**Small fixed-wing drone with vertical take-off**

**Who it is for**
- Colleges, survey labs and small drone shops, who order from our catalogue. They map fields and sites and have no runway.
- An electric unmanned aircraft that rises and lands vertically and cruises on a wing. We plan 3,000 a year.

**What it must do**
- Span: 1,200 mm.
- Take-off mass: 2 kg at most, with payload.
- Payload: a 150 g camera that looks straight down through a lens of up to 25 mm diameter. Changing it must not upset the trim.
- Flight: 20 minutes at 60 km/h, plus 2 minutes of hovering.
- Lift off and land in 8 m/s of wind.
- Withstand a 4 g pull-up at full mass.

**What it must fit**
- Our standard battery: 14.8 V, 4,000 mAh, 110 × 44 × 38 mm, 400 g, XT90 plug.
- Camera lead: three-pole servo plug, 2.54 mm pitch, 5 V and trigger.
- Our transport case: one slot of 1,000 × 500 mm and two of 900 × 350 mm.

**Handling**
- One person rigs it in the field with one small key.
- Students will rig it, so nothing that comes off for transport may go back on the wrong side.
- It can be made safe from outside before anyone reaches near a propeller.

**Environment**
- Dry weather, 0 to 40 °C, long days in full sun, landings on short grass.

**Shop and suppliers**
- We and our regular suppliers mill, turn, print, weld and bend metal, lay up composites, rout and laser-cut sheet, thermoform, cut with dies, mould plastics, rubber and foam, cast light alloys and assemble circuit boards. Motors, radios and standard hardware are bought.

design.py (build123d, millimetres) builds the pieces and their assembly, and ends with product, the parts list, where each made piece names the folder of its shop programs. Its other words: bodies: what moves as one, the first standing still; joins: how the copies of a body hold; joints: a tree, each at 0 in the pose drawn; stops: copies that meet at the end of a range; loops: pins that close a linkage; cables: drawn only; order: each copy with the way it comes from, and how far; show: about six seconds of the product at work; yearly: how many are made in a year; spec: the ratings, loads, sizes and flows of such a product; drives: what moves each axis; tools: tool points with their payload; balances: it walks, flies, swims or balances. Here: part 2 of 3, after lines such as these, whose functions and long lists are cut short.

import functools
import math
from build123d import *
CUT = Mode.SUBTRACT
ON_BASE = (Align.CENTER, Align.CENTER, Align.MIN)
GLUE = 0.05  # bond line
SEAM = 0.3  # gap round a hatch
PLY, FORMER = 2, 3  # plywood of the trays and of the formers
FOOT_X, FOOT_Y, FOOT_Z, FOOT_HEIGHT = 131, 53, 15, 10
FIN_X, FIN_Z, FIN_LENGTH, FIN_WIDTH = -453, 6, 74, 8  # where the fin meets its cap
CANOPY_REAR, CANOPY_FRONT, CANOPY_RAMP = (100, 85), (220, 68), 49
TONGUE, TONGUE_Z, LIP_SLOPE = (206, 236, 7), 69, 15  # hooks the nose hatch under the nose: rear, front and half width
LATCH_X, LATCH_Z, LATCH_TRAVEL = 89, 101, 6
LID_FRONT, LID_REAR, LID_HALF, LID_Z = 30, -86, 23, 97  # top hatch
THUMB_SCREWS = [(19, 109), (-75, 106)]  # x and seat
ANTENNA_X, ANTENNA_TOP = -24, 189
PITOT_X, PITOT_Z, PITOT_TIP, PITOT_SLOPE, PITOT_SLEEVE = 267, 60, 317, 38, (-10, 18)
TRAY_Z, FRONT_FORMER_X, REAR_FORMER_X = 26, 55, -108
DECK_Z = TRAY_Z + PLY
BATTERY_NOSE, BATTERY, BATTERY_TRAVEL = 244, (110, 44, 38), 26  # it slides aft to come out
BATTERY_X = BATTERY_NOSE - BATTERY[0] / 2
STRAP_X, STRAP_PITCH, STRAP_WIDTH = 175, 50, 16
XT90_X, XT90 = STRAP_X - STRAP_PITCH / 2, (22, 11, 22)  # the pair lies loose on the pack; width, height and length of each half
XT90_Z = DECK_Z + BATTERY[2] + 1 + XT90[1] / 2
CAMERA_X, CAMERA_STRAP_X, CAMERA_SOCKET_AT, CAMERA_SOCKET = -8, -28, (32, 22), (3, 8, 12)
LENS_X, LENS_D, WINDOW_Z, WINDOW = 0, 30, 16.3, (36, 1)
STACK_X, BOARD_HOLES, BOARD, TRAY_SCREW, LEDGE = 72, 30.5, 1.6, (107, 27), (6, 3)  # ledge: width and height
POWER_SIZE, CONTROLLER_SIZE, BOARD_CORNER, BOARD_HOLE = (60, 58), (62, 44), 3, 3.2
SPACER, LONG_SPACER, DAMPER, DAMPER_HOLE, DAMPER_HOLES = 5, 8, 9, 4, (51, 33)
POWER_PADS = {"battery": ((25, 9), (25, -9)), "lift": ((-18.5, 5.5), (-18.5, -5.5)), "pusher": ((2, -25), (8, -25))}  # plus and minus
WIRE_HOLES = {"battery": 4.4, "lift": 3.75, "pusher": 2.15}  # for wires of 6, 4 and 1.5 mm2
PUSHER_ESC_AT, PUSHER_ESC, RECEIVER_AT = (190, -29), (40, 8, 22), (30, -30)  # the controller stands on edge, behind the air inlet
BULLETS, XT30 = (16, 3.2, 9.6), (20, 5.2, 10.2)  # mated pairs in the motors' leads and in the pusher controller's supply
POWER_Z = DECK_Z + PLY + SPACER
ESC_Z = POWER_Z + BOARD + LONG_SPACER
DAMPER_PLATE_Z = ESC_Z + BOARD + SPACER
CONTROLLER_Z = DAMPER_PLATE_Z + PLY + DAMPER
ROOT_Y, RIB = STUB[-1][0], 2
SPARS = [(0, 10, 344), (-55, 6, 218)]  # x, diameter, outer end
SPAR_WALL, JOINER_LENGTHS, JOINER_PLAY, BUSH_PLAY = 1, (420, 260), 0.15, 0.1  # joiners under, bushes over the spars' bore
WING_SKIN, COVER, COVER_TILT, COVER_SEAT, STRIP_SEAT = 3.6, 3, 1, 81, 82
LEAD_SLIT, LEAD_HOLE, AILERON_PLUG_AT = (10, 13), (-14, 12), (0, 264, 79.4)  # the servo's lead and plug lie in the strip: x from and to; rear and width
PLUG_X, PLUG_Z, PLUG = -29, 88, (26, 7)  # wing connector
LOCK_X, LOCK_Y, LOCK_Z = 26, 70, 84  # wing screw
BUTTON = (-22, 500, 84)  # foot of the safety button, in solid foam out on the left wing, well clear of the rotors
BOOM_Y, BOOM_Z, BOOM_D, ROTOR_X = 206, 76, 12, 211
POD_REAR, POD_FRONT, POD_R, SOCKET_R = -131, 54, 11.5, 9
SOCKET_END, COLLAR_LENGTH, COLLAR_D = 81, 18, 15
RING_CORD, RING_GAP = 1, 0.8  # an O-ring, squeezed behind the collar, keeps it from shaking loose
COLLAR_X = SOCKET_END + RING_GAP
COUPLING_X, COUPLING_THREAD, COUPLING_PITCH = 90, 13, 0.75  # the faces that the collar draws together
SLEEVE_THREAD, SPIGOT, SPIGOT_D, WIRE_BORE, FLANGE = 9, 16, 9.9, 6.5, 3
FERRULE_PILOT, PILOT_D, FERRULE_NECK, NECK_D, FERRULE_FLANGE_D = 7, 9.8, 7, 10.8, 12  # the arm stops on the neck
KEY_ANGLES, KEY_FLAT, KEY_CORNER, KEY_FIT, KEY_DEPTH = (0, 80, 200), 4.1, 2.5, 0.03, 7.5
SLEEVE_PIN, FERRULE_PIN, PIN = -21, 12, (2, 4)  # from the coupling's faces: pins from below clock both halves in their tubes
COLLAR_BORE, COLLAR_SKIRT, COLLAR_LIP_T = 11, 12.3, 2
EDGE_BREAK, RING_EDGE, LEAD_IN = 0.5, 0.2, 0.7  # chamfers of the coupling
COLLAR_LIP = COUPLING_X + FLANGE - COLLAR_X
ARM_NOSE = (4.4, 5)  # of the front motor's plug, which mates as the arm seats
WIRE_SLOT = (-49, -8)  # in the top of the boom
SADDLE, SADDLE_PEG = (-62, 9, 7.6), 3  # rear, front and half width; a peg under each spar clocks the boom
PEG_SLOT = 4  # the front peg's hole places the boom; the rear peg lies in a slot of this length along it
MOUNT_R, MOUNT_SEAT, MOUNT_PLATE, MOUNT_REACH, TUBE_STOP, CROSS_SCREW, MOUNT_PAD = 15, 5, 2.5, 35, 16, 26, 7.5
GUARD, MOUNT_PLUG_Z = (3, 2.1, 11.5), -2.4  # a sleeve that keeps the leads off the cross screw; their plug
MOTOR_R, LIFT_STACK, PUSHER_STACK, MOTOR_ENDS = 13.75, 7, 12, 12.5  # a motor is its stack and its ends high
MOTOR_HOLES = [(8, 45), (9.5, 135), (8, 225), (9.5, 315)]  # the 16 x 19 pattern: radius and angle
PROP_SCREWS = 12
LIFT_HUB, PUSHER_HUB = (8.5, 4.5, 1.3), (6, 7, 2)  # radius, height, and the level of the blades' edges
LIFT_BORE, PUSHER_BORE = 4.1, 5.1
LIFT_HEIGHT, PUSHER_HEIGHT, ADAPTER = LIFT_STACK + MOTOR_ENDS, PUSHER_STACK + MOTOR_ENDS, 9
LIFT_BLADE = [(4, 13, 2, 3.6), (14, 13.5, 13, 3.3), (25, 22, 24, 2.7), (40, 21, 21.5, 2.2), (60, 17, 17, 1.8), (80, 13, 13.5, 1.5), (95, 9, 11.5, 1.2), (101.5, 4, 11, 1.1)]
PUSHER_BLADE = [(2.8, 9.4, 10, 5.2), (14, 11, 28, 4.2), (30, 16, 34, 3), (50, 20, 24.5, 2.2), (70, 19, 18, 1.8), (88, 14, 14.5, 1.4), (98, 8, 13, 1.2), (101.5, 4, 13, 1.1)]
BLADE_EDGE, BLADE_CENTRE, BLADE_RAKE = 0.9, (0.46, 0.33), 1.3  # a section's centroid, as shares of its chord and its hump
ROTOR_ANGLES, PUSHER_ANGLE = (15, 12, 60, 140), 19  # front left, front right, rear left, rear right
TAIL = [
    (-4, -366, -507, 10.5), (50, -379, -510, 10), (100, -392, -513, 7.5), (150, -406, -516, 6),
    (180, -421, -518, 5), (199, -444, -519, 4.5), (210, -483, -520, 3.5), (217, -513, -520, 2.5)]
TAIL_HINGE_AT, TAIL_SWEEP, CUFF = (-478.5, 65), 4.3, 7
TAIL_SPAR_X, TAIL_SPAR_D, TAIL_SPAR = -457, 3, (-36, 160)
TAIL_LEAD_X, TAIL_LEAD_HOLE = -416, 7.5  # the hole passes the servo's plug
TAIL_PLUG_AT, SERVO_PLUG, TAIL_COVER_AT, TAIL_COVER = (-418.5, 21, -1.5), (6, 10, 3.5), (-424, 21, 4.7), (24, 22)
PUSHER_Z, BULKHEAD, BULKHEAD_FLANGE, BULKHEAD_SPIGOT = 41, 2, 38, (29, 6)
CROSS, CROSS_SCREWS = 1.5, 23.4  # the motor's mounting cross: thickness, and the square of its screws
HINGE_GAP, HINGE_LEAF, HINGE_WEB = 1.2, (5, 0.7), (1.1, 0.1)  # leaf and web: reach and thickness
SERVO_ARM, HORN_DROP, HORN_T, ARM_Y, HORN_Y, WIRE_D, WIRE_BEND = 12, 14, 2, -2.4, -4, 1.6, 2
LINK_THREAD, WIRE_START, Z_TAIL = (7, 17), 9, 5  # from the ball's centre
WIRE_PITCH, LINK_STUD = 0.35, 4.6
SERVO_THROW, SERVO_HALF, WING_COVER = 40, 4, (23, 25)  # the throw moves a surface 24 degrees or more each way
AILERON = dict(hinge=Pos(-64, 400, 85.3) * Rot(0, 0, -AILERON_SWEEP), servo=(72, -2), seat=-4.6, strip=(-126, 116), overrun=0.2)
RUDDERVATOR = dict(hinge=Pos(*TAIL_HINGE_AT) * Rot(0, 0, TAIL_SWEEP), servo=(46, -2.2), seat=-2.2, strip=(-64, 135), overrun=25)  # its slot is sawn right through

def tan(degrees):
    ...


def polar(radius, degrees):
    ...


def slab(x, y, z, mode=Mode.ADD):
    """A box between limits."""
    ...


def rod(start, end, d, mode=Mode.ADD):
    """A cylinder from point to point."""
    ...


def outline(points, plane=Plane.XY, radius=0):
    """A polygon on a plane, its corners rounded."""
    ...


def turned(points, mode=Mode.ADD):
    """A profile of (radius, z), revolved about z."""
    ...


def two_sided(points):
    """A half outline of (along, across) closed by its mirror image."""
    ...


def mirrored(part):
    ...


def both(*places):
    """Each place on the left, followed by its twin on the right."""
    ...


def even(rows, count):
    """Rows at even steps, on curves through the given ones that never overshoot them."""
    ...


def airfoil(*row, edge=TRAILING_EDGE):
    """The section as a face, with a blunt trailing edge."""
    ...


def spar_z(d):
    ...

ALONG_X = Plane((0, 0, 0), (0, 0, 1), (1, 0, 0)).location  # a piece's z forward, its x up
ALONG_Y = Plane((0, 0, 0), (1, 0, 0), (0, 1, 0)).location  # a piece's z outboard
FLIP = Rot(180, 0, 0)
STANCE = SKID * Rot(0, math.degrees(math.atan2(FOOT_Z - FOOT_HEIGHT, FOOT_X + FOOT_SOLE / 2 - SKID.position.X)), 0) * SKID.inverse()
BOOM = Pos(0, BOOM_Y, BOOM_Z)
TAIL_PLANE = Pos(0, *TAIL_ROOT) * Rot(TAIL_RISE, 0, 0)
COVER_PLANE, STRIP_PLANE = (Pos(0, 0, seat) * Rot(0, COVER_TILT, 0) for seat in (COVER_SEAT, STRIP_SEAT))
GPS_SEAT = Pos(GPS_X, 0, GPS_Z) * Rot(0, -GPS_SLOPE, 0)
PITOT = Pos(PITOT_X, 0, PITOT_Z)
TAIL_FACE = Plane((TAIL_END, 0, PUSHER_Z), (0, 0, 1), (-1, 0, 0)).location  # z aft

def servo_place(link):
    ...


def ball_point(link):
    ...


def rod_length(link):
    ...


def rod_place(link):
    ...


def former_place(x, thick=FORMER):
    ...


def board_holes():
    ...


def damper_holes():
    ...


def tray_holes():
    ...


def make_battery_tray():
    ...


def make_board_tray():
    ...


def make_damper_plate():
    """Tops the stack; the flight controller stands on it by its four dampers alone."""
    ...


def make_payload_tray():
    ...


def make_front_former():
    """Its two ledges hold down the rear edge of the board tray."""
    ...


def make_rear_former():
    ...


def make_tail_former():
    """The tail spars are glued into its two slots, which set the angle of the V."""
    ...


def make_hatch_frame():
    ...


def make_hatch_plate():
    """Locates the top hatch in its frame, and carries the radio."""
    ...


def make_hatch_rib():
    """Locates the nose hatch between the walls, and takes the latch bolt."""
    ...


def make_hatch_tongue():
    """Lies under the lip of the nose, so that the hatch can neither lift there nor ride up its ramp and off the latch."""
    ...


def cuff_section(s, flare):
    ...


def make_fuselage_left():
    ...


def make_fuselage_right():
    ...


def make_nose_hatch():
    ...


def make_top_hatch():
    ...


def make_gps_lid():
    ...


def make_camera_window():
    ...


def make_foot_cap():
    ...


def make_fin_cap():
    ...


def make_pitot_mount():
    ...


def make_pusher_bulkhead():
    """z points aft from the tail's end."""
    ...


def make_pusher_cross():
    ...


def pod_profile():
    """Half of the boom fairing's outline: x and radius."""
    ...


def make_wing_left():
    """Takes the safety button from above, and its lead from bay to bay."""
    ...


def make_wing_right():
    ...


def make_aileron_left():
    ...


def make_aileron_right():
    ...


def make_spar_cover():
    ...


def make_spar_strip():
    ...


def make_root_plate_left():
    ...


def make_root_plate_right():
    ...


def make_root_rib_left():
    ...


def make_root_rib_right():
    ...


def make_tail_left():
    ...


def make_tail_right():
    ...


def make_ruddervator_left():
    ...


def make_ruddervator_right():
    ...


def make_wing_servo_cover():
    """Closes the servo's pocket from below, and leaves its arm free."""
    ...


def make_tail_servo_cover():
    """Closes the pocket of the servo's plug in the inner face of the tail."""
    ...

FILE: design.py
def make_tail_cuff():
    """z runs along the tail's span, from the panel's root."""
    upright = Rot(90, 0, 0)
    _, nose, tail, thick = TAIL[0]
    with BuildPart() as cuff:
        loft([upright * cuff_section(-CUFF, 2), upright * cuff_section(0, 0.5)])
        loft([upright * airfoil(-CUFF, nose + 0.8, tail + 1.1, thick + 1.8, edge=4.6), upright * airfoil(-1.1, nose - 0.5, tail + 1.3, thick - 0.7, edge=2.1)], mode=CUT)
        rod((TAIL_SPAR_X, 0, -CUFF), (TAIL_SPAR_X, 0, 0), TAIL_SPAR_D + 2 * GLUE, CUT)
        rod((TAIL_LEAD_X, 0, -CUFF), (TAIL_LEAD_X, 0, 0), TAIL_LEAD_HOLE, CUT)
    return cuff.part


def make_horn():
    """The origin lies in the seat, under the hinge line."""
    with BuildPart() as horn:
        with BuildSketch(Plane.XZ):
            Polygon((-17, 2.5), (-17, -1), (-2.1, -HORN_DROP - 2.1), (2.4, -HORN_DROP + 1.8), (-6, -1), (-9, -1), (-9, 2.5), align=None)
            with Locations((0, -HORN_DROP)):
                Circle(3)
                Circle(1.05, mode=CUT)
        extrude(amount=HORN_T / 2, both=True)
        with BuildSketch(Plane.XZ):
            with Locations((-12.5, -0.65)):
                Rectangle(17, 1.3)
        extrude(amount=5, both=True, taper=0.6)
    return horn.part


def pushrod(link):
    """x runs from the ball's centre to the Z-bend."""
    end, step = rod_length(link), 2 * ARM_Y
    with BuildPart() as wire:
        with BuildLine() as path:
            FilletPolyline((WIRE_START, 0, 0), (end, 0, 0), (end, 0, step), (end + Z_TAIL, 0, step), radius=WIRE_BEND)
        with BuildSketch(Plane.YZ.offset(WIRE_START)):
            Circle(WIRE_D / 2)
        sweep(path=path.wire())
    return wire.part


def make_aileron_pushrod():
    return pushrod(AILERON)


def make_tail_pushrod():
    return pushrod(RUDDERVATOR)


# ---------------------------------------------------------------- booms

def make_boom_fairing():
    with BuildPart() as fairing:
        revolve(outline(pod_profile()), Axis.X)
        split(bisect_by=Plane.XY, keep=Keep.BOTTOM)
        rod((POD_REAR, 0, 0), (POD_FRONT, 0, 0), BOOM_D + 2 * GLUE, CUT)
    return fairing.part


def make_boom_saddle():
    """Sits on the boom and under both spars, which take the rotors' lift through it."""
    rear, front, half = SADDLE
    with BuildPart() as saddle:
        rod((rear, 0, 0), (front, 0, 0), 2 * half)
        split(bisect_by=Plane.XY)
        for x, d, _ in SPARS:
            with BuildSketch():
                with Locations((x, 0)):
                    Rectangle(d + 3.6, 2 * half)
            extrude(amount=spar_z(d) - BOOM_Z - 1, taper=1)
            rod((x, -half, spar_z(d) - BOOM_Z), (x, half, spar_z(d) - BOOM_Z), d + GLUE, CUT)
        rod((rear, 0, 0), (front, 0, 0), BOOM_D + GLUE, CUT)
        slab(WIRE_SLOT, (-4.5, 4.5), (0, 10), CUT)
        for x, _, _ in SPARS:
            rod((x, 0, BOOM_D / 2 - 1), (x, 0, BOOM_D / 2 + 0.5), SADDLE_PEG)
    return saddle.part


def make_boom_socket():
    length, bore = SOCKET_END - POD_FRONT, BOOM_D / 2 + GLUE
    with BuildPart() as socket:
        turned([(bore + 0.3, 0), (SOCKET_R, 0), (SOCKET_R - 0.4, length - 3), (COLLAR_D / 2, length), (bore, length)])
    return socket.part


def make_boom_ring():
    with BuildPart() as ring:
        turned([(BOOM_D / 2 + GLUE, 0), (SOCKET_R, 0), (SOCKET_R - 0.2, 1.5), (SOCKET_R - 1.5, 3), (BOOM_D / 2 + GLUE, 3)])
    return ring.part


def key_section(play=0):
    """The pilot's circle with its three flats; the corners are round enough to mill the pocket."""
    with BuildSketch() as section:
        Circle(PILOT_D / 2 - KEY_CORNER)
        with Locations([Rot(0, 0, angle) * Pos(KEY_FLAT - KEY_CORNER + PILOT_D / 2, 0) for angle in KEY_ANGLES]):
            Rectangle(PILOT_D, PILOT_D, mode=CUT)
        offset(amount=KEY_CORNER + play)
    return section.sketch


def pin_hole(z):
    rod((0, 0, z), (-BOOM_D, 0, z), PIN[0] + GLUE, CUT)


def make_boom_sleeve():
    """Bonded and pinned into the left boom. z = 0 is its front face, x is up.."""
    r, shoulder, end, bore = COUPLING_THREAD / 2, -SLEEVE_THREAD, -SLEEVE_THREAD - SPIGOT, WIRE_BORE / 2
    with BuildPart() as sleeve:
        turned([(bore, bore - PILOT_D / 2), (PILOT_D / 2, 0), (r - LEAD_IN, 0), (r, -LEAD_IN), (r, shoulder + EDGE_BREAK), (r - EDGE_BREAK, shoulder),
                (SPIGOT_D / 2, shoulder), (SPIGOT_D / 2, end + EDGE_BREAK), (SPIGOT_D / 2 - EDGE_BREAK, end), (bore, end)])
        extrude(key_section(KEY_FIT), amount=KEY_DEPTH, dir=(0, 0, -1), mode=CUT)
        pin_hole(SLEEVE_PIN)
    return sleeve.part


def make_boom_sleeve_right():
    return mirrored(make_boom_sleeve())


def make_boom_ferrule():
    """Bonded and pinned into the left front arm. z = 0 is the face of its flange, x is up.."""
    end, pilot, bore = FERRULE_NECK + SPIGOT, PILOT_D / 2, WIRE_BORE / 2
    with BuildPart() as ferrule:
        turned([(bore, -FERRULE_PILOT), (pilot - LEAD_IN, -FERRULE_PILOT), (pilot, LEAD_IN - FERRULE_PILOT), (pilot, 0), (bore, 0)])
        extrude(key_section(), amount=FERRULE_PILOT, dir=(0, 0, -1), mode=Mode.INTERSECT)
        turned([(bore, 0), (FERRULE_FLANGE_D / 2, 0), (FERRULE_FLANGE_D / 2, FLANGE), (NECK_D / 2, FLANGE), (NECK_D / 2, FERRULE_NECK), (SPIGOT_D / 2, FERRULE_NECK),
                (SPIGOT_D / 2, end - EDGE_BREAK), (SPIGOT_D / 2 - EDGE_BREAK, end), (bore, end)])
        pin_hole(FERRULE_PIN)
    return ferrule.part


def make_boom_ferrule_right():
    return mirrored(make_boom_ferrule())


def make_boom_collar():
    """Knurled, for the fingers. z = 0 is its rear face."""
    r, thread, lip = COLLAR_D / 2, COUPLING_THREAD / 2, COLLAR_LIP
    with BuildPart() as collar:
        turned([(thread, 0), (r - RING_EDGE, 0), (r, RING_EDGE), (r, COLLAR_LENGTH - EDGE_BREAK), (r - EDGE_BREAK, COLLAR_LENGTH), (COLLAR_SKIRT / 2, COLLAR_LENGTH),
                (COLLAR_SKIRT / 2, lip + COLLAR_LIP_T), (COLLAR_BORE / 2, lip + COLLAR_LIP_T), (COLLAR_BORE / 2, lip), (thread, lip)])
    return collar.part


def make_motor_mount():
    """The origin is where the boom's axis meets the motor's; the boom comes from -x."""
    floor, under = -4.5, MOUNT_SEAT - MOUNT_PLATE
    with BuildPart() as mount:
        with BuildSketch():
            Circle(MOUNT_R)
        extrude(amount=MOUNT_SEAT, taper=1)
        with BuildSketch():
            Circle(MOUNT_R)
        extrude(amount=floor, taper=1)
        rod((-MOUNT_REACH, 0, 0), (-12, 0, 0), 14.6)
        with Locations((-CROSS_SCREW, 0, 0)):
            turned([(0, -MOUNT_PAD), (2.6, -MOUNT_PAD), (3, 0), (2.6, MOUNT_PAD), (0, MOUNT_PAD)])
        rod((0, 0, MOUNT_SEAT), (0, 0, 10), 2 * MOTOR_R + 0.8, CUT)
        with BuildSketch(Plane.XY.offset(under)):  # hollow underside
            Circle(MOUNT_R - 2.2)
        extrude(amount=-12, taper=-1, mode=CUT)
        rod((-MOUNT_REACH, 0, 0), (-TUBE_STOP, 0, 0), BOOM_D + 0.1, CUT)
        rod((-TUBE_STOP, 0, 0), (-10, 0, 0), 6, CUT)
        rod((-CROSS_SCREW, 0, -10), (-CROSS_SCREW, 0, 10), 2.1, CUT)
        slab((6.5, 12), (-2.5, 2.5), (0, MOUNT_SEAT), CUT)  # for the motor's leads, which are plugged in the hollow
        rod((0, 0, 0), (0, 0, MOUNT_SEAT), 7, CUT)
        with Locations([polar(*hole) for hole in MOTOR_HOLES]):
            rod((0, 0, 0), (0, 0, MOUNT_SEAT), 3.2, CUT)
    return mount.part


# ---------------------------------------------------------------- propellers

def blade_stations(rows, hub):
    """Leading and trailing edge, and the hump of the back, for a blade along +x that turns anticlockwise and pulls toward +z.

    The sections' centroids lie on one line, raked toward the thrust so that the centrifugal pull takes the bending off the root.
    """
    along, up = BLADE_CENTRE
    root = hub[2] + up * (rows[0][3] - BLADE_EDGE)
    for r, chord, angle, thick in even(rows, 22):
        width, drop = polar(chord, angle)
        top = root + (r - rows[0][0]) * tan(BLADE_RAKE) + along * drop - up * (thick - BLADE_EDGE)
        yield Vector(r, along * width, top), Vector(r, (along - 1) * width, top - drop), thick - BLADE_EDGE


def blade_section(nose, tail, hump):
    land, up = Vector(0, 0, BLADE_EDGE / 2), Vector(0, 0, hump)
    back = Edge.make_bezier(nose + land, nose + (tail - nose) * 0.12 + land + up * 1.3, nose + (tail - nose) * 0.55 + land + up * 1.2, tail + land)
    return Face(Wire([back, *Wire.make_polygon([tail + land, tail - land, nose - land, nose + land], close=False).edges()]))


def propeller(rows, hub, holes):
    """Each is balanced on a mandrel by scraping its heavier blade"""
    with BuildPart() as blade:
        loft([blade_section(*station) for station in blade_stations(rows, hub)])
    with BuildPart() as prop:
        turned([(0, 0), (hub[0] - 0.1, 0), (hub[0], hub[2]), (hub[0] - 0.1, hub[1]), (0, hub[1])])
        with PolarLocations(0, 2):
            add(blade.part)
        for x, d in holes:
            rod((x, 0, -1), (x, 0, hub[1] + 1), d, CUT)
    return prop.part


def make_lift_propeller_ccw():
    return propeller(LIFT_BLADE, LIFT_HUB, [(0, LIFT_BORE), (PROP_SCREWS / 2, 2.6), (-PROP_SCREWS / 2, 2.6)])


def make_lift_propeller_cw():
    return mirrored(make_lift_propeller_ccw())


def make_pusher_propeller():
    return propeller(PUSHER_BLADE, PUSHER_HUB, [(0, PUSHER_BORE)])


# ---------------------------------------------------------------- circuit boards

def bare_board(size, holes=board_holes, hole=BOARD_HOLE):
    with BuildPart() as board:
        with BuildSketch():
            RectangleRounded(*size, BOARD_CORNER)
            with holes():
                Circle(hole / 2, mode=CUT)
        extrude(amount=BOARD)
    return board.part


def make_power_board():
    with BuildPart() as board:
        add(bare_board(POWER_SIZE))
        for name, pads in POWER_PADS.items():
            with Locations(*pads):
                rod((0, 0, 0), (0, 0, BOARD), WIRE_HOLES[name], CUT)
    return board.part


def make_flight_controller():
    return bare_board(CONTROLLER_SIZE, damper_holes, DAMPER_HOLE)


# ---------------------------------------------------------------- bought units

def motor_base(stack):
    """Foot with the 16 x 19 M3 pattern, and the tube for two bearings."""
    with BuildPart() as base:
        turned([(3.5, 0), (12.4, 0), (13.2, 1.5), (13.2, 4), (4.5, 4), (4.5, stack + 7), (3.5, stack + 7), (3.5, stack + 4), (2.8, stack + 4), (2.8, 4.2), (3.5, 4.2)])
        with Locations([polar(*hole) for hole in MOTOR_HOLES]):
            rod((0, 0, 0), (0, 0, 4), 3, CUT)
        with PolarLocations(9.3, 3, -90, 180, endpoint=True):
            rod((0, 0, 0), (0, 0, 4), 5.5, CUT)
    return base.part


def motor_stator(stack):
    """Twelve teeth of laminated steel."""
    with BuildPart() as stator:
        with BuildSketch(Plane.XY.offset(6)):
            Circle(11)
            Circle(10.2, mode=CUT)
            with PolarLocations(10.5, 12, 15):
                Rectangle(2, 1.4, mode=CUT)
            Circle(6)
            with PolarLocations(8, 12):
                Rectangle(4.8, 1.4)
            Circle(4.5, mode=CUT)
        extrude(amount=stack)
    return stator.part


def motor_winding(stack):
    """A coil on each tooth, joined under the stack."""
    with BuildPart() as winding:
        with PolarLocations(0, 12):
            slab((6.3, 9.9), (-1.55, 1.55), (4.6, stack + 7.4))
            slab((6.3, 9.9), (-0.7, 0.7), (6, stack + 6), CUT)
        turned([(5.4, 4.6), (6.8, 4.6), (6.8, 5.6), (5.4, 5.6)])
    return winding.part


def motor_bell(stack, adapter=0):
    """Bell with fourteen magnets and its shaft; on top a pilot and two tapped holes, or an M5 adapter."""
    top = stack + MOTOR_ENDS
    with BuildPart() as bell:
        turned([(0, 0.4), (2.5, 0.4), (2.5, 1.1), (1.48, 1.1), (1.48, stack + 7.1), (2.2, stack + 7.1), (2.2, top - 4.2), (12.8, top - 4.2),
                (12.8, 4.5), (MOTOR_R, 4.5), (MOTOR_R, top - 2.2), (MOTOR_R - 1.5, top - 0.8), (8.5, top - 0.5), (8.5, top), (0, top)])
        with PolarLocations(0, 14):
            slab((11.3, 12.9), (-2, 2), (5.8, stack + 6.2))
        with PolarLocations(10.4, 6, 30):
            rod((0, 0, top - 4.2), (0, 0, top), 3.4, CUT)
        if adapter:
            turned([(0, top), (8, top), (6, top + 3), (6, top + adapter), (2.5, top + adapter), (2.5, top + adapter + 17), (0, top + adapter + 17)])
        else:
            rod((0, 0, top), (0, 0, top + 4), 4)
            with GridLocations(PROP_SCREWS, 0, 2, 1):
                rod((0, 0, top - 4.2), (0, 0, top), 2.5, CUT)
    return bell.part


def make_motor_bearing():
    with BuildPart() as bearing:  # 683ZZ
        turned([(1.5, 0), (3.5, 0), (3.5, 3), (1.5, 3)])
    return bearing.part


def make_servo_case():
    """A slim 9 g servo, 23 x 8 x 22. z is its shaft; z = 0 is the middle of its arm."""
    with BuildPart() as case:
        slab((-6, 17), (-SERVO_HALF, SERVO_HALF), (-29, -7))
        slab((-10.5, 21.5), (-SERVO_HALF, SERVO_HALF), (-13, -11))
        rod((0, 0, -7), (0, 0, -3.4), 7.6)
        rod((5.5, 0, -7), (5.5, 0, -3.4), 5.5)
        rod((0, 0, -9), (0, 0, 0), 4.9, CUT)
        for x in (-8.5, 19.5):
            rod((x, 0, -13), (x, 0, -11), 2, CUT)
    return case.part


def make_servo_output():
    with BuildPart() as output:
        turned([(0, -8.95), (2.4, -8.95), (2.4, -3.1), (3.5, -3.1), (3.5, 0.8), (2, 0.8), (1.6, 2), (0, 2)])
        with BuildSketch():
            Polygon((0, 3), (0, -3), (SERVO_ARM, -2), (SERVO_ARM, 2), align=None)
            with Locations((SERVO_ARM, 0)):
                Circle(2)
            with Locations((SERVO_ARM, 0), (SERVO_ARM - 3, 0), (SERVO_ARM - 6, 0)):
                Circle(WIRE_D / 2 + 0.05, mode=CUT)
        extrude(amount=0.8, both=True)
    return output.part


def hinge_strip(link):
    """Two leaves and the thin web that bends, along y."""
    (reach, thick), (land, web), (start, end) = HINGE_LEAF, HINGE_WEB, link["strip"]
    edge = [(-reach, thick / 2), (-HINGE_GAP, thick / 2), (-land, web / 2), (land, web / 2), (HINGE_GAP, thick / 2), (reach, thick / 2)]
    with BuildPart() as strip:
        extrude(outline(two_sided(edge), Plane.XZ), amount=(end - start) / 2, both=True)
    return strip.part


def make_link_socket():
    with BuildPart() as socket:
        Cylinder(3.6, 3)
        rod((3, 0, 0), (LINK_THREAD[1], 0, 0), 3.4)
        Sphere(2.43, mode=CUT)
        rod((LINK_THREAD[0], 0, 0), (LINK_THREAD[1], 0, 0), WIRE_D, CUT)
    return socket.part


def make_link_ball():
    shoulder = HORN_Y + HORN_T / 2
    with BuildPart() as ball:
        Sphere(2.4)
        rod((0, 0, shoulder), (0, 0, -1.8), 3)
        rod((0, 0, shoulder - LINK_STUD), (0, 0, shoulder), 2)
    return ball.part


def make_latch_case():
    """A spring hatch latch; x = 0 is its knob, when shut."""
    with BuildPart() as case:
        rod((-17, 0, 0), (CANOPY_REAR[0] - LATCH_X, 0, 0), 6)
        rod((-15.5, 0, 0), (12, 0, 0), 3.1, CUT)
        slab((-LATCH_TRAVEL - 1.2, 1.2), (-1.25, 1.25), (0, 4), CUT)
    return case.part


def make_latch_bolt():
    with BuildPart() as bolt:
        rod((-4, 0, 0), (CANOPY_REAR[0] - LATCH_X + 5, 0, 0), 3)
        turned([(0, 0), (1.2, 0), (1.2, 9.5), (2.6, 9.5), (3.6, 11.5), (3.6, 13.5), (3, 14), (0, 14)])
    return bolt.part


def carbon_tube(d, bore, length, guard=None, pin=None, pegs=None, slot=None):
    """Along z from 0, x up. The guard's hole goes right across; the pin's lies below, the pegs' hole and slot and the wire slot on top."""
    with BuildPart() as tube:
        with BuildSketch():
            Circle(d / 2)
            if bore:
                Circle(bore / 2, mode=CUT)
        extrude(amount=length)
        if guard:
            rod((-d, 0, guard), (d, 0, guard), GUARD[0] + GLUE, CUT)
        if pin:
            pin_hole(pin)
        if pegs:
            front, rear = pegs
            rod((0, 0, front), (d, 0, front), SADDLE_PEG + GLUE, CUT)
            with BuildSketch(Plane.YZ):
                with Locations((0, rear)):
                    SlotOverall(PEG_SLOT, SADDLE_PEG + GLUE, rotation=90)
            extrude(amount=d, mode=CUT)
        if slot:
            with BuildSketch(Plane.YZ):
                with Locations((0, sum(slot) / 2)):
                    RectangleRounded(8, slot[1] - slot[0], 2)
            extrude(amount=d, mode=CUT)
    return tube.part


def block(length, width, height, radius=1):
    """The case of a bought unit, standing on z = 0."""
    with BuildPart() as case:
        with BuildSketch():
            RectangleRounded(length, width, radius)
        extrude(amount=height)
    return case.part


def make_battery():
    with BuildPart() as pack:
        Box(*BATTERY, align=ON_BASE)
        fillet(pack.edges().filter_by(Axis.X), 3)
    return pack.part


def strap(height):
    """Round its load and through the tray; z = 0 is the top of the tray."""
    with BuildPart() as loop:
        with BuildSketch(Plane.YZ):
            with Locations((0, (height - PLY) / 2)):
                RectangleRounded(BATTERY[1] + 2, height + PLY + 2, 2)
                RectangleRounded(BATTERY[1], height + PLY, 1, mode=CUT)
        extrude(amount=STRAP_WIDTH / 2, both=True)
    return loop.part


def make_damper():
    """A hollow ball with a neck and a button at each end; z = 0 is the top of the damper plate."""
    neck, button, low, high = DAMPER_HOLE / 2, DAMPER_HOLE / 2 + 0.7, -PLY, DAMPER + BOARD
    with BuildPart() as damper:
        with Locations((0, 0, DAMPER / 2)):
            Sphere(DAMPER / 2)
        for seat, face, way in ((0, low, -1), (DAMPER, high, 1)):
            turned([(0, seat - way * 1.5), (button + 0.5, seat - way * 1.5), (button + 0.5, seat), (neck, seat), (neck, face), (button, face), (neck - 0.3, face + way * 1.5), (0, face + way * 1.5)])
        with Locations((0, 0, DAMPER / 2)):
            Sphere(DAMPER / 2 - 1, mode=CUT)
        rod((0, 0, low - 2), (0, 0, high + 2), 2, CUT)
    return damper.part


def make_lift_controller():
    with BuildPart() as esc:
        add(bare_board((42, 42)))
        with GridLocations(4.2, 24, 6, 2), GridLocations(0, 4.2, 1, 2):
            slab((-1.65, 1.65), (-1.65, 1.65), (BOARD, BOARD + 1))
        with GridLocations(10, 8, 2, 2):
            slab((-2.5, 2.5), (-2.5, 2.5), (BOARD, BOARD + 1))
    return esc.part


def connector(width, height, length, nose, male):
    """Half of a plug pair that mates at z = 0: the socket lies below, the plug above with its nose inside."""
    with BuildPart() as half:
        slab((-width / 2, width / 2), (-height / 2, height / 2), (0, length if male else -length))
        play = 0 if male else -0.01  # the sprung contacts grip
        slab((1.5 - play - width / 2, width / 2 - 1.5 + play), (1.2 - play - height / 2, height / 2 - 1.2 + play), (-nose if male else -nose - 0.2, 0), Mode.ADD if male else CUT)
    return half.part


def arm_connector(male):
    """The halves in ferrule and sleeve, each backed by the pin; z = 0 is the coupling's faces."""
    (nose, reach), d = ARM_NOSE, WIRE_BORE - 2 * GLUE
    face, back = (-FERRULE_PILOT, FERRULE_PIN - PIN[0] / 2) if male else (-KEY_DEPTH, SLEEVE_PIN + PIN[0] / 2)
    with BuildPart() as half:
        rod((0, 0, face), (0, 0, back), d)
        rod((0, 0, face), (0, 0, face - reach), nose + 0.02 * male, Mode.ADD if male else CUT)  # the sprung contacts grip
    return half.part


def inline_plug(size):
    """A mated pair in a lead that runs along x."""
    with BuildPart() as pair:
        Box(*size)
        fillet(pair.edges().filter_by(Axis.X), 1.2)
    return pair.part


def make_radio():
    """Hangs under z = 0, with its SMA jack (1/4-36) on top."""
    with BuildPart() as radio:
        slab((-18, 14), (-11, 11), (-7, 0))
        rod((0, 0, 0), (0, 0, 11), 6.35)
    return radio.part


def make_antenna():
    """z = 0 is its lower end, with the SMA thread."""
    length = ANTENNA_TOP - ANTENNA_Z
    with BuildPart() as antenna:
        turned([(3.175, 0), (4.9, 0), (4.9, 21), (4.3, 22.5), (4.3, length - 1), (3.3, length), (0, length), (0, 6), (3.175, 6)])
    return antenna.part


def make_pitot():
    """Pitot tube with the pressure sensor on its inner end; x = 0 is the nose skin."""
    with BuildPart() as pitot:
        rod((-12, 0, 0), (PITOT_TIP - PITOT_X, 0, 0), 4)
        fillet(pitot.edges().sort_by(Axis.X)[-1], 1.2)
        rod((30, 0, 0), (PITOT_TIP - PITOT_X, 0, 0), 1.2, CUT)
        slab((-20, -12), (-7, 7), (-5, 4))
    return pitot.part


def make_spinner_nut():
    with BuildPart() as spinner:
        turned([(2.5, 0), (5, 0), (5, 1.5), (4.6, 9), (3.6, 16), (2.6, 18), (0, 18), (0, 11), (2.5, 11)])
        rod((-6, 0, 13.5), (6, 0, 13.5), 2, CUT)
    return spinner.part


def revolved(points):
    with BuildPart() as part:
        turned(points)
    return part.part


def bush(d, bore, length):
    return revolved([(bore / 2, 0), (d / 2, 0), (d / 2, length), (bore / 2, length)])

def screw(d, length, head, height, drive):
    """A pan or button head on z = 0, with a recess for its driver; the shank points to -z."""
    with BuildPart() as part:
        turned([(0, -length), (0.38 * d, -length), (d / 2, 0.12 * d - length), (d / 2, 0), (head / 2, 0), (head / 2, 0.3 * height), (0.3 * head, height), (0, height)])
        with BuildSketch(Plane.XY.offset(height)):
            RegularPolygon(drive / 2, 6, major_radius=False)
        extrude(amount=-0.6 * height, mode=CUT)
    return part.part


def nut(d, across, height):
    with BuildPart() as part:
        with BuildSketch():
            RegularPolygon(across / 2, 6, major_radius=False)
            Circle(d / 2, mode=CUT)
        extrude(amount=height)
    return part.part


def lock_nut(d, across, height, overall):
    with BuildPart() as part:
        add(nut(d, across, height))
        turned([(d / 2, height), (0.47 * across, height), (0.4 * across, overall), (d / 2, overall)])
    return part.part


def tee_nut(ply):
    return revolved([(1.5, -1), (5.5, -1), (5.5, 0), (2.1, 0), (2.1, ply), (1.5, ply)])


def hatch_bush(seat):
    """Takes the thumb screw's clamping force past the foam. z = 0 is the hatch frame."""
    top = seat - LID_Z
    return revolved([(1.6, 0), (3, 0), (3, top - 1), (5, top - 1), (5, top), (1.6, top)])


# ---------------------------------------------------------------- places of the copies

ANTENNA_Z = LID_Z + 3
BOOM_START, BOOM_END, ARM_START = TUBE_STOP - ROTOR_X, COUPLING_X - SLEEVE_THREAD, COUPLING_X + FERRULE_NECK
SPAR_START, PLUG_Y = ROOT_Y + RIB, ROOT_Y + RIB
SIDES = ("left", "right")
ROTORS = [f"{end} {side} rotor" for end in ("front", "rear") for side in SIDES]
MOUNTS = both(BOOM * Pos(ROTOR_X, 0, 0), BOOM * Pos(-ROTOR_X, 0, 0) * Rot(0, 0, 180))
LIFT_MOTORS = [mount * Pos(0, 0, MOUNT_SEAT) for mount in MOUNTS]
BELLS = [Pos(motor.position) * Rot(0, 0, angle) for motor, angle in zip(LIFT_MOTORS, ROTOR_ANGLES)]
PUSHER = TAIL_FACE * Pos(0, 0, BULKHEAD + CROSS)
PUSHER_BELL = PUSHER * Rot(0, 0, 90 - PUSHER_ANGLE)
PUSHER_SEAT = PUSHER_HEIGHT + ADAPTER + PUSHER_HUB[1]
SURFACES = [f"{side} {surface}" for surface in ("aileron", "ruddervator") for side in SIDES]
LINKAGES = [(AILERON["hinge"], AILERON), (TAIL_PLANE * RUDDERVATOR["hinge"], RUDDERVATOR)]
BOARD_POSTS, DAMPER_POSTS = ([Pos(STACK_X, 0, 0) * hole for hole in holes().locations] for holes in (board_holes, damper_holes))
# Plugs that hang in their leads
LIFT_PLUGS, PUSHER_PLUGS, XT30_AT = {"front": (14, 31, 63), "rear": (14, 31, 51)}, [(150, -30, 34), (-482, 0, 33)], (140, -31, 46)


def on_linkages(place):
    """One copy for each of SURFACES, from its place in the frame of the hinge."""
    return both(*(hinge * place(link) for hinge, link in LINKAGES))


if __name__ == "__main__":
    def copies(piece, places):
        return [place * piece for place in places]

    def along_boom(x):
        return both(BOOM * Pos(x, 0, 0) * ALONG_X)

    def cover_places(seat):
        return [seat * Pos(0, 0, -COVER), seat * FLIP]

    def spar(k):
        _, d, end = SPARS[k]
        return carbon_tube(d, d - 2 * SPAR_WALL, end - SPAR_START)

    def joiner(k, bore):
        return carbon_tube(SPARS[k][1] - 2 * SPAR_WALL - JOINER_PLAY, bore, JOINER_LENGTHS[k])

    def spar_place(k, y):
        return Pos(SPARS[k][0], y, spar_z(SPARS[k][1])) * ALONG_Y

    def motor_screws(place):
        return [place * Pos(*polar(*hole)) * FLIP for hole in MOTOR_HOLES]

    left_tail, right_tail = both(TAIL_PLANE)
    rods = on_linkages(rod_place)
    balls = on_linkages(lambda link: Pos(ball_point(link)) * ALONG_Y)
    plugs = both(Pos(PLUG_X, PLUG_Y, PLUG_Z) * ALONG_Y)
    strips = on_linkages(lambda link: Pos(0, sum(link["strip"]) / 2, 0))
    couplings = along_boom(COUPLING_X)
    xt90 = Pos(XT90_X, 0, XT90_Z) * ALONG_X * Rot(0, 0, 90)
    boom = carbon_tube(BOOM_D, 10, BOOM_END - BOOM_START, CROSS_SCREW - TUBE_STOP, COUPLING_X + SLEEVE_PIN - BOOM_START,
                       [x - BOOM_START for x, _, _ in SPARS], [x - BOOM_START for x in WIRE_SLOT])
    arm = carbon_tube(BOOM_D, 10, ROTOR_X - TUBE_STOP - ARM_START, ROTOR_X - CROSS_SCREW - ARM_START, FERRULE_PIN - FERRULE_NECK)
    motor_plugs = [*(mount * Pos(0, 0, MOUNT_PLUG_Z) * Rot(90, 0, 0) for mount in MOUNTS), *both(*(Pos(at) for at in LIFT_PLUGS.values())), *(Pos(at) for at in PUSHER_PLUGS)]
    latch = Pos(LATCH_X, 0, LATCH_Z)
    m2_nut, m3_nut = lock_nut(2, 4, 1.6, 2.2), lock_nut(3, 5.5, 2.4, 4)
    assembly = Compound(children=[
        Location() * make_fuselage_left(),  # Fuselage left-1
        Location() * make_fuselage_right(),  # Fuselage right-1
        Location() * make_nose_hatch(),  # Nose hatch-1
        Location() * make_top_hatch(),  # Top hatch-1
        Pos(0, 0, TRAY_Z) * make_battery_tray(),  # Battery tray-1
        Pos(0, 0, TRAY_Z) * make_payload_tray(),  # Payload tray-1
        Pos(0, 0, DECK_Z) * make_board_tray(),  # Board tray-1
        Pos(STACK_X, 0, DAMPER_PLATE_Z) * make_damper_plate(),  # Damper plate-1
        former_place(FRONT_FORMER_X) * make_front_former(),  # Front former-1
        former_place(REAR_FORMER_X) * make_rear_former(),  # Rear former-1
        former_place(TAIL_SPAR_X) * make_tail_former(),  # Tail former-1
        Pos(0, 0, LID_Z - FORMER) * make_hatch_frame(),  # Hatch frame-1
        Pos(0, 0, LID_Z - PLY) * make_hatch_plate(),  # Hatch plate-1
        Pos(CANOPY_REAR[0] + SEAM, 0, 0) * ALONG_X * make_hatch_rib(),  # Hatch rib-1
        Pos(sum(TONGUE[:2]) / 2, 0, TONGUE_Z) * make_hatch_tongue(),  # Hatch tongue-1
        latch * make_latch_case(),  # Latch case-1
        latch * make_latch_bolt(),  # Latch bolt-1
        *copies(tee_nut(FORMER), [Pos(x, 0, LID_Z - FORMER) for x, _ in THUMB_SCREWS]),  # Tee nut
        *copies(revolved([(0, -16), (1.5, -16), (1.5, 0), (4, 0), (4, 4.5), (3.5, 5), (0, 5)]), [Pos(x, 0, seat) for x, seat in THUMB_SCREWS]),  # Thumb screw
        Pos(THUMB_SCREWS[0][0], 0, LID_Z) * hatch_bush(THUMB_SCREWS[0][1]),  # Front hatch bush-1
        Pos(THUMB_SCREWS[1][0], 0, LID_Z) * hatch_bush(THUMB_SCREWS[1][1]),  # Rear hatch bush-1
        GPS_SEAT * make_gps_lid(),  # GPS lid-1
        GPS_SEAT * FLIP * block(26, 18, 7),  # Satellite receiver-1
        PITOT * make_pitot_mount(),  # Pitot mount-1
        PITOT * make_pitot(),  # Pitot-1
        *copies(make_foot_cap(), both(Pos(FOOT_X, FOOT_Y, FOOT_Z))),  # Foot cap
        Pos(FIN_X, 0, FIN_Z) * make_fin_cap(),  # Fin cap-1
        Pos(ANTENNA_X, 0, LID_Z - PLY) * make_radio(),  # Telemetry radio-1
        Pos(ANTENNA_X, 0, LID_Z) * nut(6.35, 8, 2),  # Antenna nut-1
        Pos(ANTENNA_X, 0, ANTENNA_Z) * make_antenna(),  # Antenna-1
        Pos(*BUTTON) * revolved([(0, 0), (3.4, 0), (3.4, 10), (2.2, 10), (2.2, 13), (0, 13)]),  # Safety button-1
        Pos(BATTERY_X, 0, DECK_Z) * make_battery(),  # Battery-1
        *copies(strap(BATTERY[2]), [Pos(STRAP_X + k * STRAP_PITCH / 2, 0, DECK_Z) for k in (-1, 1)]),  # Battery strap
        xt90 * connector(*XT90, 10, False),  # Battery socket-1
        xt90 * connector(*XT90, 10, True),  # Battery plug-1
        Pos(LENS_X, 0, WINDOW_Z) * make_camera_window(),  # Camera window-1
        Pos(CAMERA_STRAP_X, 0, DECK_Z) * strap(1),  # Camera strap-1
        Pos(*CAMERA_SOCKET_AT, DECK_Z) * block(*CAMERA_SOCKET, 0.5),  # Camera socket-1
        Pos(STACK_X, 0, POWER_Z) * make_power_board(),  # Power board-1
        Pos(STACK_X, 0, ESC_Z) * make_lift_controller(),  # Lift controller-1
        Pos(STACK_X, 0, CONTROLLER_Z) * make_flight_controller(),  # Flight controller-1
        Pos(*PUSHER_ESC_AT, DECK_Z) * block(*PUSHER_ESC, 2),  # Pusher controller-1
        Pos(XT30_AT) * inline_plug(XT30),  # Pusher connector-1
        *copies(inline_plug(BULLETS), motor_plugs),  # Motor connector
        Pos(*RECEIVER_AT, DECK_Z) * block(20, 12, 4),  # Receiver-1
        *copies(screw(3, 30, 5.7, 1.65, 2), [post * Pos(0, 0, DECK_Z) * FLIP for post in BOARD_POSTS]),  # Stack screw
        *copies(screw(3, 5, 5.7, 1.65, 2), [hole * Pos(0, 0, DECK_Z + PLY) for hole in tray_holes().locations]),  # Board screw
        *copies(tee_nut(PLY), [hole * Pos(0, 0, TRAY_Z) for hole in tray_holes().locations]),  # Tray nut
        *copies(nut(3, 5.5, SPACER), [post * Pos(0, 0, z - SPACER) for z in (POWER_Z, DAMPER_PLATE_Z) for post in BOARD_POSTS]),  # Spacer
        *copies(nut(3, 5.5, LONG_SPACER), [post * Pos(0, 0, ESC_Z - LONG_SPACER) for post in BOARD_POSTS]),  # Long spacer
        *copies(m3_nut, [post * Pos(0, 0, DAMPER_PLATE_Z + PLY) for post in BOARD_POSTS]),  # Board nut
        *copies(make_damper(), [post * Pos(0, 0, DAMPER_PLATE_Z + PLY) for post in DAMPER_POSTS]),  # Damper
        Location() * make_root_plate_left(),  # Root plate left-1
        Location() * make_root_plate_right(),  # Root plate right-1
        *copies(connector(*PLUG, 12, 6, False), plugs),  # Wing socket
        spar_place(0, -JOINER_LENGTHS[0] / 2) * joiner(0, 6),  # Main joiner-1
        spar_place(1, -JOINER_LENGTHS[1] / 2) * joiner(1, 0),  # Rear joiner-1
        Location() * make_wing_left(),  # Wing left-1
        Location() * make_wing_right(),  # Wing right-1
        Location() * make_root_rib_left(),  # Root rib left-1
        Location() * make_root_rib_right(),  # Root rib right-1
        *copies(connector(*PLUG, 8, 6, True), plugs),  # Wing plug
        *copies(revolved([(1.5, 0), (2, 0), (2, -4), (1.5, -4)]), both(Pos(LOCK_X, LOCK_Y, LOCK_Z + 4.1))),  # Wing insert
        *copies(screw(3, 6, 5.7, 1.65, 2), both(Pos(LOCK_X, LOCK_Y, LOCK_Z - 2.5) * FLIP)),  # Wing screw
        *copies(spar(0), both(spar_place(0, SPAR_START))),  # Main spar
        *copies(spar(1), both(spar_place(1, SPAR_START))),  # Rear spar
        *copies(make_spar_cover(), cover_places(COVER_PLANE)),  # Spar cover
        *copies(make_spar_strip(), cover_places(STRIP_PLANE)),  # Spar strip
        Location() * make_aileron_left(),  # Aileron left-1
        Location() * make_aileron_right(),  # Aileron right-1
        *copies(make_boom_saddle(), both(BOOM)),  # Boom saddle
        *copies(make_boom_fairing(), both(BOOM)),  # Boom fairing
        *copies(boom, along_boom(BOOM_START)),  # Boom
        *copies(arm, along_boom(ARM_START)),  # Front arm
        *copies(make_boom_socket(), along_boom(POD_FRONT)),  # Boom socket
        *copies(make_boom_ring(), [place * FLIP for place in along_boom(POD_REAR)]),  # Boom ring
        couplings[0] * make_boom_sleeve(),  # Boom sleeve-1
        couplings[1] * make_boom_sleeve_right(),  # Boom sleeve right-1
        couplings[0] * make_boom_ferrule(),  # Boom ferrule-1
        couplings[1] * make_boom_ferrule_right(),  # Boom ferrule right-1
        *copies(bush(PIN[0], 0, PIN[1]), both(*(BOOM * Pos(COUPLING_X + x, 0, 0.1 - BOOM_D / 2) for x in (SLEEVE_PIN, FERRULE_PIN)))),  # Coupling pin
        *copies(make_boom_collar(), along_boom(COLLAR_X)),  # Boom collar
        *copies(Torus((COUPLING_THREAD + RING_CORD) / 2, RING_CORD / 2), along_boom(SOCKET_END + RING_GAP / 2)),  # Collar ring
        *copies(arm_connector(False), couplings),  # Arm socket
        *copies(arm_connector(True), couplings),  # Arm plug
        *copies(bush(*GUARD), [mount * Pos(-CROSS_SCREW, 0, -GUARD[2] / 2) for mount in MOUNTS]),  # Lead guard
        *copies(make_motor_mount(), MOUNTS),  # Motor mount
        *copies(screw(2, 18, 4, 1.6, 1.5), [mount * Pos(-CROSS_SCREW, 0, MOUNT_PAD) for mount in MOUNTS]),  # Mount screw
        *copies(m2_nut, [mount * Pos(-CROSS_SCREW, 0, -MOUNT_PAD) * FLIP for mount in MOUNTS]),  # Mount nut
        *copies(motor_base(LIFT_STACK), LIFT_MOTORS),  # Lift motor base
        *copies(motor_stator(LIFT_STACK), LIFT_MOTORS),  # Lift motor stator
        *copies(motor_winding(LIFT_STACK), LIFT_MOTORS),  # Lift motor winding
        *copies(make_motor_bearing(), [motor * Pos(0, 0, z) for motor in LIFT_MOTORS for z in (1.2, LIFT_STACK + 4)]),  # Lift motor bearing
        *copies(motor_bell(LIFT_STACK), BELLS),  # Lift motor bell
        *copies(screw(3, 6, 5.7, 1.65, 2), [p for motor in LIFT_MOTORS for p in motor_screws(motor * Pos(0, 0, -MOUNT_PLATE))]),  # Motor screw
        *copies(make_lift_propeller_cw(), [BELLS[k] * Pos(0, 0, LIFT_HEIGHT) for k in (0, 3)]),  # Lift propeller CW
        *copies(make_lift_propeller_ccw(), [BELLS[k] * Pos(0, 0, LIFT_HEIGHT) for k in (1, 2)]),  # Lift propeller CCW
        *copies(screw(2.5, 8, 4.7, 1.5, 1.5), [bell * Pos(k * PROP_SCREWS / 2, 0, LIFT_HEIGHT + LIFT_HUB[1]) for bell in BELLS for k in (1, -1)]),  # Propeller screw
        left_tail * make_tail_left(),  # Tail left-1
        right_tail * make_tail_right(),  # Tail right-1
        left_tail * make_ruddervator_left(),  # Ruddervator left-1
        right_tail * make_ruddervator_right(),  # Ruddervator right-1
        *copies(make_tail_cuff(), both(TAIL_PLANE * Pos(0, TAIL[0][0], 0) * ALONG_Y)),  # Tail cuff
        *copies(carbon_tube(TAIL_SPAR_D, 0, TAIL_SPAR[1] - TAIL_SPAR[0]), both(TAIL_PLANE * Pos(TAIL_SPAR_X, TAIL_SPAR[0], 0) * ALONG_Y)),  # Tail spar
        *copies(make_servo_case(), on_linkages(servo_place)),  # Servo
        *copies(make_servo_output(), on_linkages(lambda link: servo_place(link) * Rot(0, 0, 90))),  # Servo arm
        *copies(make_wing_servo_cover(), both(AILERON["hinge"] * servo_place(AILERON) * Pos(5.5, SERVO_HALF, WING_COVER[1] / 2 - 29) * Rot(-90, 0, 0))),  # Wing servo cover
        *copies(make_tail_servo_cover(), both(TAIL_PLANE * Pos(TAIL_COVER_AT))),  # Tail servo cover
        *copies(block(*SERVO_PLUG, 0.5), both(TAIL_PLANE * Pos(TAIL_PLUG_AT))),  # Tail connector
        *copies(block(*SERVO_PLUG, 0.5), both(Pos(AILERON_PLUG_AT) * Rot(0, 0, 90))),  # Aileron connector
        *copies(hinge_strip(AILERON), strips[:2]),  # Aileron hinge
        *copies(hinge_strip(RUDDERVATOR), strips[2:]),  # Ruddervator hinge
        *copies(make_horn(), on_linkages(lambda link: Pos(0, HORN_Y, link["seat"]))),  # Horn
        *copies(make_link_ball(), balls),  # Link ball
        *copies(m2_nut, [ball * Pos(0, 0, HORN_Y - HORN_T / 2) * FLIP for ball in balls]),  # Link nut
        *copies(make_link_socket(), rods),  # Link socket
        *copies(make_aileron_pushrod(), rods[:2]),  # Aileron pushrod
        *copies(make_tail_pushrod(), rods[2:]),  # Tail pushrod
        TAIL_FACE * make_pusher_bulkhead(),  # Pusher bulkhead-1
        TAIL_FACE * Pos(0, 0, BULKHEAD) * make_pusher_cross(),  # Pusher cross-1
        *copies(screw(2.2, 6.5, 4.2, 1.8, 1.5), [PUSHER * hole for hole in GridLocations(CROSS_SCREWS, CROSS_SCREWS, 2, 2).locations]),  # Cross screw
        *copies(screw(3, 5, 5.7, 1.65, 2), motor_screws(PUSHER * Pos(0, 0, -CROSS))),  # Pusher screw
        PUSHER * motor_base(PUSHER_STACK),  # Pusher motor base-1
        PUSHER * motor_stator(PUSHER_STACK),  # Pusher motor stator-1
        PUSHER * motor_winding(PUSHER_STACK),  # Pusher motor winding-1
        *copies(make_motor_bearing(), [PUSHER * Pos(0, 0, z) for z in (1.2, PUSHER_STACK + 4)]),  # Pusher motor bearing
        PUSHER_BELL * motor_bell(PUSHER_STACK, ADAPTER),  # Pusher motor bell-1
        PUSHER_BELL * Pos(0, 0, PUSHER_SEAT) * FLIP * make_pusher_propeller(),  # Pusher propeller-1
        PUSHER_BELL * Pos(0, 0, PUSHER_SEAT) * bush(10, 5.3, 1),  # Pusher washer-1
        PUSHER_BELL * Pos(0, 0, PUSHER_SEAT + 1) * make_spinner_nut(),  # Spinner nut-1
    ]).move(STANCE)


# ---------------------------------------------------------------- the product

def names(piece, *numbers):
    return [f"{piece}-{n}" for n in numbers]


def run(piece, k, count):
    """The copies of a piece that belong to the k-th of several like groups."""
    return names(piece, *range(k * count + 1, (k + 1) * count + 1))


def point(xyz):
    return [round(v, 4) for v in (STANCE * Pos(Vector(xyz))).position]


def heading(xyz):
    return [round(v, 6) for v in Vector(xyz).rotate(Axis.Y, STANCE.orientation.Y)]


def axis(place):
    return {"at": point(place.position), "axis": heading(Plane(place).z_dir)}


def put(what, way, travel=30):
    return {"put": [what] if isinstance(what, str) else what, "from": heading(way), "travel": travel}


def group(name, first, *steps):
    return {"group": name, "steps": [{"put": [first] if isinstance(first, str) else first}, *steps]}


def glued(to, *parts):
    return [[part, to, "glue"] for part in parts]


def thread(male, d, pitch, start, end, at=(0, 0)):
    return {"male": male, "d": d, "pitch": pitch, "from": [*at, start], "to": [*at, end]}


def cable(d, colour, *points):
    """A lead through points on the frame, headed along its neighbours."""
    points = [Vector(p) for p in points]
    ways = [(points[min(k + 1, len(points) - 1)] - p).normalized() + (p - points[max(k - 1, 0)]).normalized() if 0 < k < len(points) - 1
            else points[1] - p if k == 0 else p - points[-2] for k, p in enumerate(points)]
    return {"d": d, "finish": f"{colour} rubber", "through": [["frame", point(p), heading(way.normalized())] for p, way in zip(points, ways)]}


def cable_pair(d, colour, *points):
    return [cable(d, colour, *((x, side * y, z) for x, y, z in points)) for side in (1, -1)]


UP, DOWN, FORE, AFT, LEFT, RIGHT = (0, 0, 1), (0, 0, -1), (1, 0, 0), (-1, 0, 0), (0, 1, 0), (0, -1, 0)
FOAM, GREY, BLACK, WHITE = "#77787a plastic", "#6f7f8a plastic", "#17181a plastic", "white plastic"
LIFT_MOTOR = "brushless outrunner motor 2208, 1100 rpm/V, 14.8 V, 17 A peak"
PUSHER_MOTOR = "brushless outrunner motor 2212, 1100 rpm/V, 14.8 V, 22 A peak, left-hand shaft thread"
SERVO = "slim micro servo 23 x 8 x 22, 9 g, metal gears, 5 V, 0.2 N m"
SERVO_CONNECTOR = "three-pole servo connector 1.25, 1 A, mated pair"
MOTOR_THREADS = [thread(False, 3, 0.5, 0, 4, polar(*hole)) for hole in MOTOR_HOLES]


def made(material, finish, *pieces):
    return {name: {"folder": name.lower().replace(" ", "_"), "material": material, "finish": finish} for name in pieces}


def bought(what, material, finish, grams, **more):
    return {"bought": what, "material": material, "finish": finish, "grams": grams, **more}


def carbon(what, grams):
    return bought(f"carbon fibre {what}", "carbon fibre", BLACK, grams)


def motor(name, what, grams, bell_threads):
    base, stator, winding, bell = grams
    return {f"{name} base": bought(what, "aluminium", "black paint", base, threads=MOTOR_THREADS),
            f"{name} stator": bought(what, "steel", "blackened steel", stator),
            f"{name} winding": bought(what, "copper", "copper", winding),
            f"{name} bearing": bought(what, "steel", "chrome", 0.5),
            f"{name} bell": bought(what, "steel", "black paint", bell, threads=bell_threads)}


pieces = {
    **made("foam", FOAM, "Fuselage left", "Fuselage right", "Nose hatch", "Top hatch", "Wing left", "Wing right", "Aileron left", "Aileron right",
           "Tail left", "Tail right", "Ruddervator left", "Ruddervator right", "Boom fairing", "Spar cover", "Spar strip"),
    **made("plywood", "plywood", "Battery tray", "Payload tray", "Board tray", "Damper plate", "Front former", "Rear former", "Tail former",
           "Hatch frame", "Hatch plate", "Hatch rib", "Hatch tongue"),
    **made("ASA", GREY, "Root plate left", "Root plate right", "Root rib left", "Root rib right", "Tail cuff", "Foot cap", "Fin cap", "Boom socket", "Boom ring"),
    **made("ASA", WHITE, "Pitot mount"),
    **made("PA6-GF30", GREY, "Horn"),
    **made("PA6-GF30", BLACK, "Boom saddle", "Motor mount", "Pusher bulkhead", "Lift propeller CW", "Lift propeller CCW", "Pusher propeller"),
    **made("PC", "#d9a3c3 plastic", "GPS lid"),
    **made("PC", "clear", "Camera window"),
    **made("PET", FOAM, "Wing servo cover"),
    **made("PET", WHITE, "Tail servo cover"),
    **made("aluminium 6061-T6", "aluminium", "Boom sleeve", "Boom sleeve right", "Boom ferrule", "Boom ferrule right", "Boom collar"),
    **made("aluminium 5052-H32", "aluminium", "Pusher cross"),
    **made("stainless spring steel 301", "stainless steel", "Aileron pushrod", "Tail pushrod"),
    **made("FR4", "green plastic", "Power board", "Flight controller"),
    **motor("Lift motor", LIFT_MOTOR, (5, 10, 7, 17), [thread(False, 2.5, 0.45, LIFT_HEIGHT, LIFT_HEIGHT - 4.2, (k * PROP_SCREWS / 2, 0)) for k in (1, -1)]),
    **motor("Pusher motor", PUSHER_MOTOR, (6, 16, 10, 23), [{**thread(True, 5, 0.8, PUSHER_SEAT - 2, PUSHER_HEIGHT + ADAPTER + 17), "left": True}]),
    "Servo": bought(SERVO, "plastic", BLACK, 8),
    "Servo arm": bought(SERVO, "PA6", WHITE, 1),
    "Aileron hinge": bought("continuous nylon hinge strip 10 x 0.7, web 2.2 x 0.1, 242 long", "PA6", BLACK, 1.7, flexible=True),
    "Ruddervator hinge": bought("continuous nylon hinge strip 10 x 0.7, web 2.2 x 0.1, 199 long", "PA6", BLACK, 1.4, flexible=True),
    "Link ball": bought("ball link with M2 stud", "brass", "blackened steel", 0.6, threads=[thread(True, 2, 0.4, HORN_Y, HORN_Y + HORN_T / 2 - LINK_STUD)]),
    "Link socket": bought("ball link with M2 stud", "PA6", WHITE, 0.2,
                          threads=[{"male": False, "d": WIRE_D, "pitch": WIRE_PITCH, "from": [LINK_THREAD[1], 0, 0], "to": [LINK_THREAD[0], 0, 0]}]),
    "Latch case": bought("spring hatch latch 6 x 28", "ABS", GREY, 1),
    "Latch bolt": bought("spring hatch latch 6 x 28", "aluminium", GREY, 1),
    "Boom": carbon("tube 12 x 10, cut, slotted and drilled to order", 14),
    "Front arm": carbon("tube 12 x 10, cut and drilled to order", 5),
    "Main spar": carbon("tube 10 x 8, bore to 0.1", 12),
    "Rear spar": carbon("tube 6 x 4, bore to 0.1", 4),
    "Main joiner": carbon("tube 7.85 x 6, ground outside to 0.03", 13),
    "Rear joiner": carbon("rod 3.85, ground to 0.03", 4.7),
    "Tail spar": carbon("rod 3", 2),
    "Battery": bought("lithium polymer battery 4S 14.8 V 4000 mAh 30C, with balance lead", "plastic", "#27456e plastic", 400),
    "Battery strap": bought("hook-and-loop strap 16 x 200", "fabric", "red fabric", 2, flexible=True),
    "Camera strap": bought("hook-and-loop strap 16 x 200", "fabric", "red fabric", 2, flexible=True),
    "Battery socket": bought("XT90 socket, 90 A", "PA6", "yellow plastic", 7),
    "Battery plug": bought("XT90 plug, 90 A", "PA6", "yellow plastic", 7),
    "Pusher connector": bought("XT30 connector, 30 A, mated pair", "PA6", "yellow plastic", 2),
    "Motor connector": bought("three sleeved bullet connectors 2 mm, 25 A, mated pairs", "PA6", BLACK, 1.5),
    "Arm socket": bought("round three-pole socket 6.4, 20 A", "PA6", BLACK, 0.8),
    "Arm plug": bought("round three-pole plug 6.4, 20 A", "PA6", BLACK, 1.1),
    "Tail connector": bought(SERVO_CONNECTOR, "PA6", WHITE, 0.2),
    "Aileron connector": bought(SERVO_CONNECTOR, "PA6", BLACK, 0.2),
    "Camera socket": bought("three-pole servo socket 2.54, 3 A, for 5 V and trigger", "PA6", BLACK, 0.3),
    "Wing socket": bought("wing connector socket, 6 poles of 20 A and 6 of 3 A", "PA6", BLACK, 3),
    "Wing plug": bought("wing connector plug, 6 poles of 20 A and 6 of 3 A", "PA6", BLACK, 3),
    "Lift controller": bought("four-channel brushless speed controller 4 x 30 A, 14.8 V, holes 30.5", "FR4", "#1d2f4a plastic", 13),
    "Pusher controller": bought("brushless speed controller 30 A, 14.8 V", "plastic", BLACK, 15),
    "Receiver": bought("radio control receiver 2.4 GHz, 5 V", "plastic", BLACK, 2),
    "Satellite receiver": bought("satellite receiver with compass, 5 V", "plastic", "#b08d57 plastic", 8),
    "Telemetry radio": bought("telemetry radio with SMA jack, 5 V", "aluminium", "aluminium", 9, threads=[thread(True, 6.35, 0.706, 0, 11)]),
    "Antenna nut": bought("SMA jack nut 1/4-36", "brass", "brass", 0.3, threads=[thread(False, 6.35, 0.706, 0, 2)]),
    "Antenna": bought("rod antenna, SMA", "plastic", BLACK, 7, threads=[thread(False, 6.35, 0.706, 0, 6)]),
    "Pitot": bought("pitot tube with airspeed sensor, 5 V", "aluminium", "aluminium", 6),
    "Safety button": bought("safety push button with lamp, 3.3 V", "plastic", WHITE, 1),
    "Tee nut": bought("tee nut M3 with three prongs", "steel", "zinc steel", 0.9, threads=[thread(False, 3, 0.5, -1, FORMER)]),
    "Tray nut": bought("tee nut M3 with three prongs, short barrel", "steel", "zinc steel", 0.8, threads=[thread(False, 3, 0.5, -1, PLY)]),
    "Thumb screw": bought("knurled thumb screw M3x16", "aluminium", "aluminium", 1, threads=[thread(True, 3, 0.5, 0, -16)]),
    "Front hatch bush": bought("nylon shoulder bush 3.2 x 6 x 12", "PA6", GREY, 0.3),
    "Rear hatch bush": bought("nylon shoulder bush 3.2 x 6 x 9", "PA6", GREY, 0.3),
    "Spinner nut": bought("spinner nut M5, left-hand thread", "aluminium", "#3c4248 paint", 2, threads=[{**thread(False, 5, 0.8, 0, 11), "left": True}]),
    "Spacer": bought("nylon hexagon spacer M3 x 5, tapped through", "PA6", WHITE, 0.1, threads=[thread(False, 3, 0.5, 0, SPACER)]),
    "Long spacer": bought("nylon hexagon spacer M3 x 8, tapped through", "PA6", WHITE, 0.2, threads=[thread(False, 3, 0.5, 0, LONG_SPACER)]),
    "Lead guard": bought("nylon sleeve 3 x 2.1 x 11.5", "PA6", WHITE, 0.05),
    "Damper": bought("silicone ball damper 9 x 9 for 4 mm holes, 0.5 N/mm", "silicone", "orange rubber", 0.3),  # the board rings at 55 Hz, the rotors at 150 and over
    **{name: {"bought": size} for name, size in {
        "Coupling pin": "ISO2338 2x4", "Collar ring": "ORING 13x1", "Stack screw": "ISO7380 M3x30", "Board screw": "ISO7380 M3x5", "Board nut": "ISO10511 M3", "Wing insert": "INSERT M3x4",
        "Wing screw": "ISO7380 M3x6", "Mount screw": "ISO7045 M2x18", "Mount nut": "ISO10511 M2", "Motor screw": "ISO7380 M3x6", "Link nut": "ISO10511 M2",
        "Cross screw": "TAPPING 2.2x6.5", "Pusher screw": "ISO7380 M3x5", "Pusher washer": "ISO7089 M5"}.items()},
    "Propeller screw": {"bought": "ISO7380 M2.5x8", "finish": "blackened steel"},
}
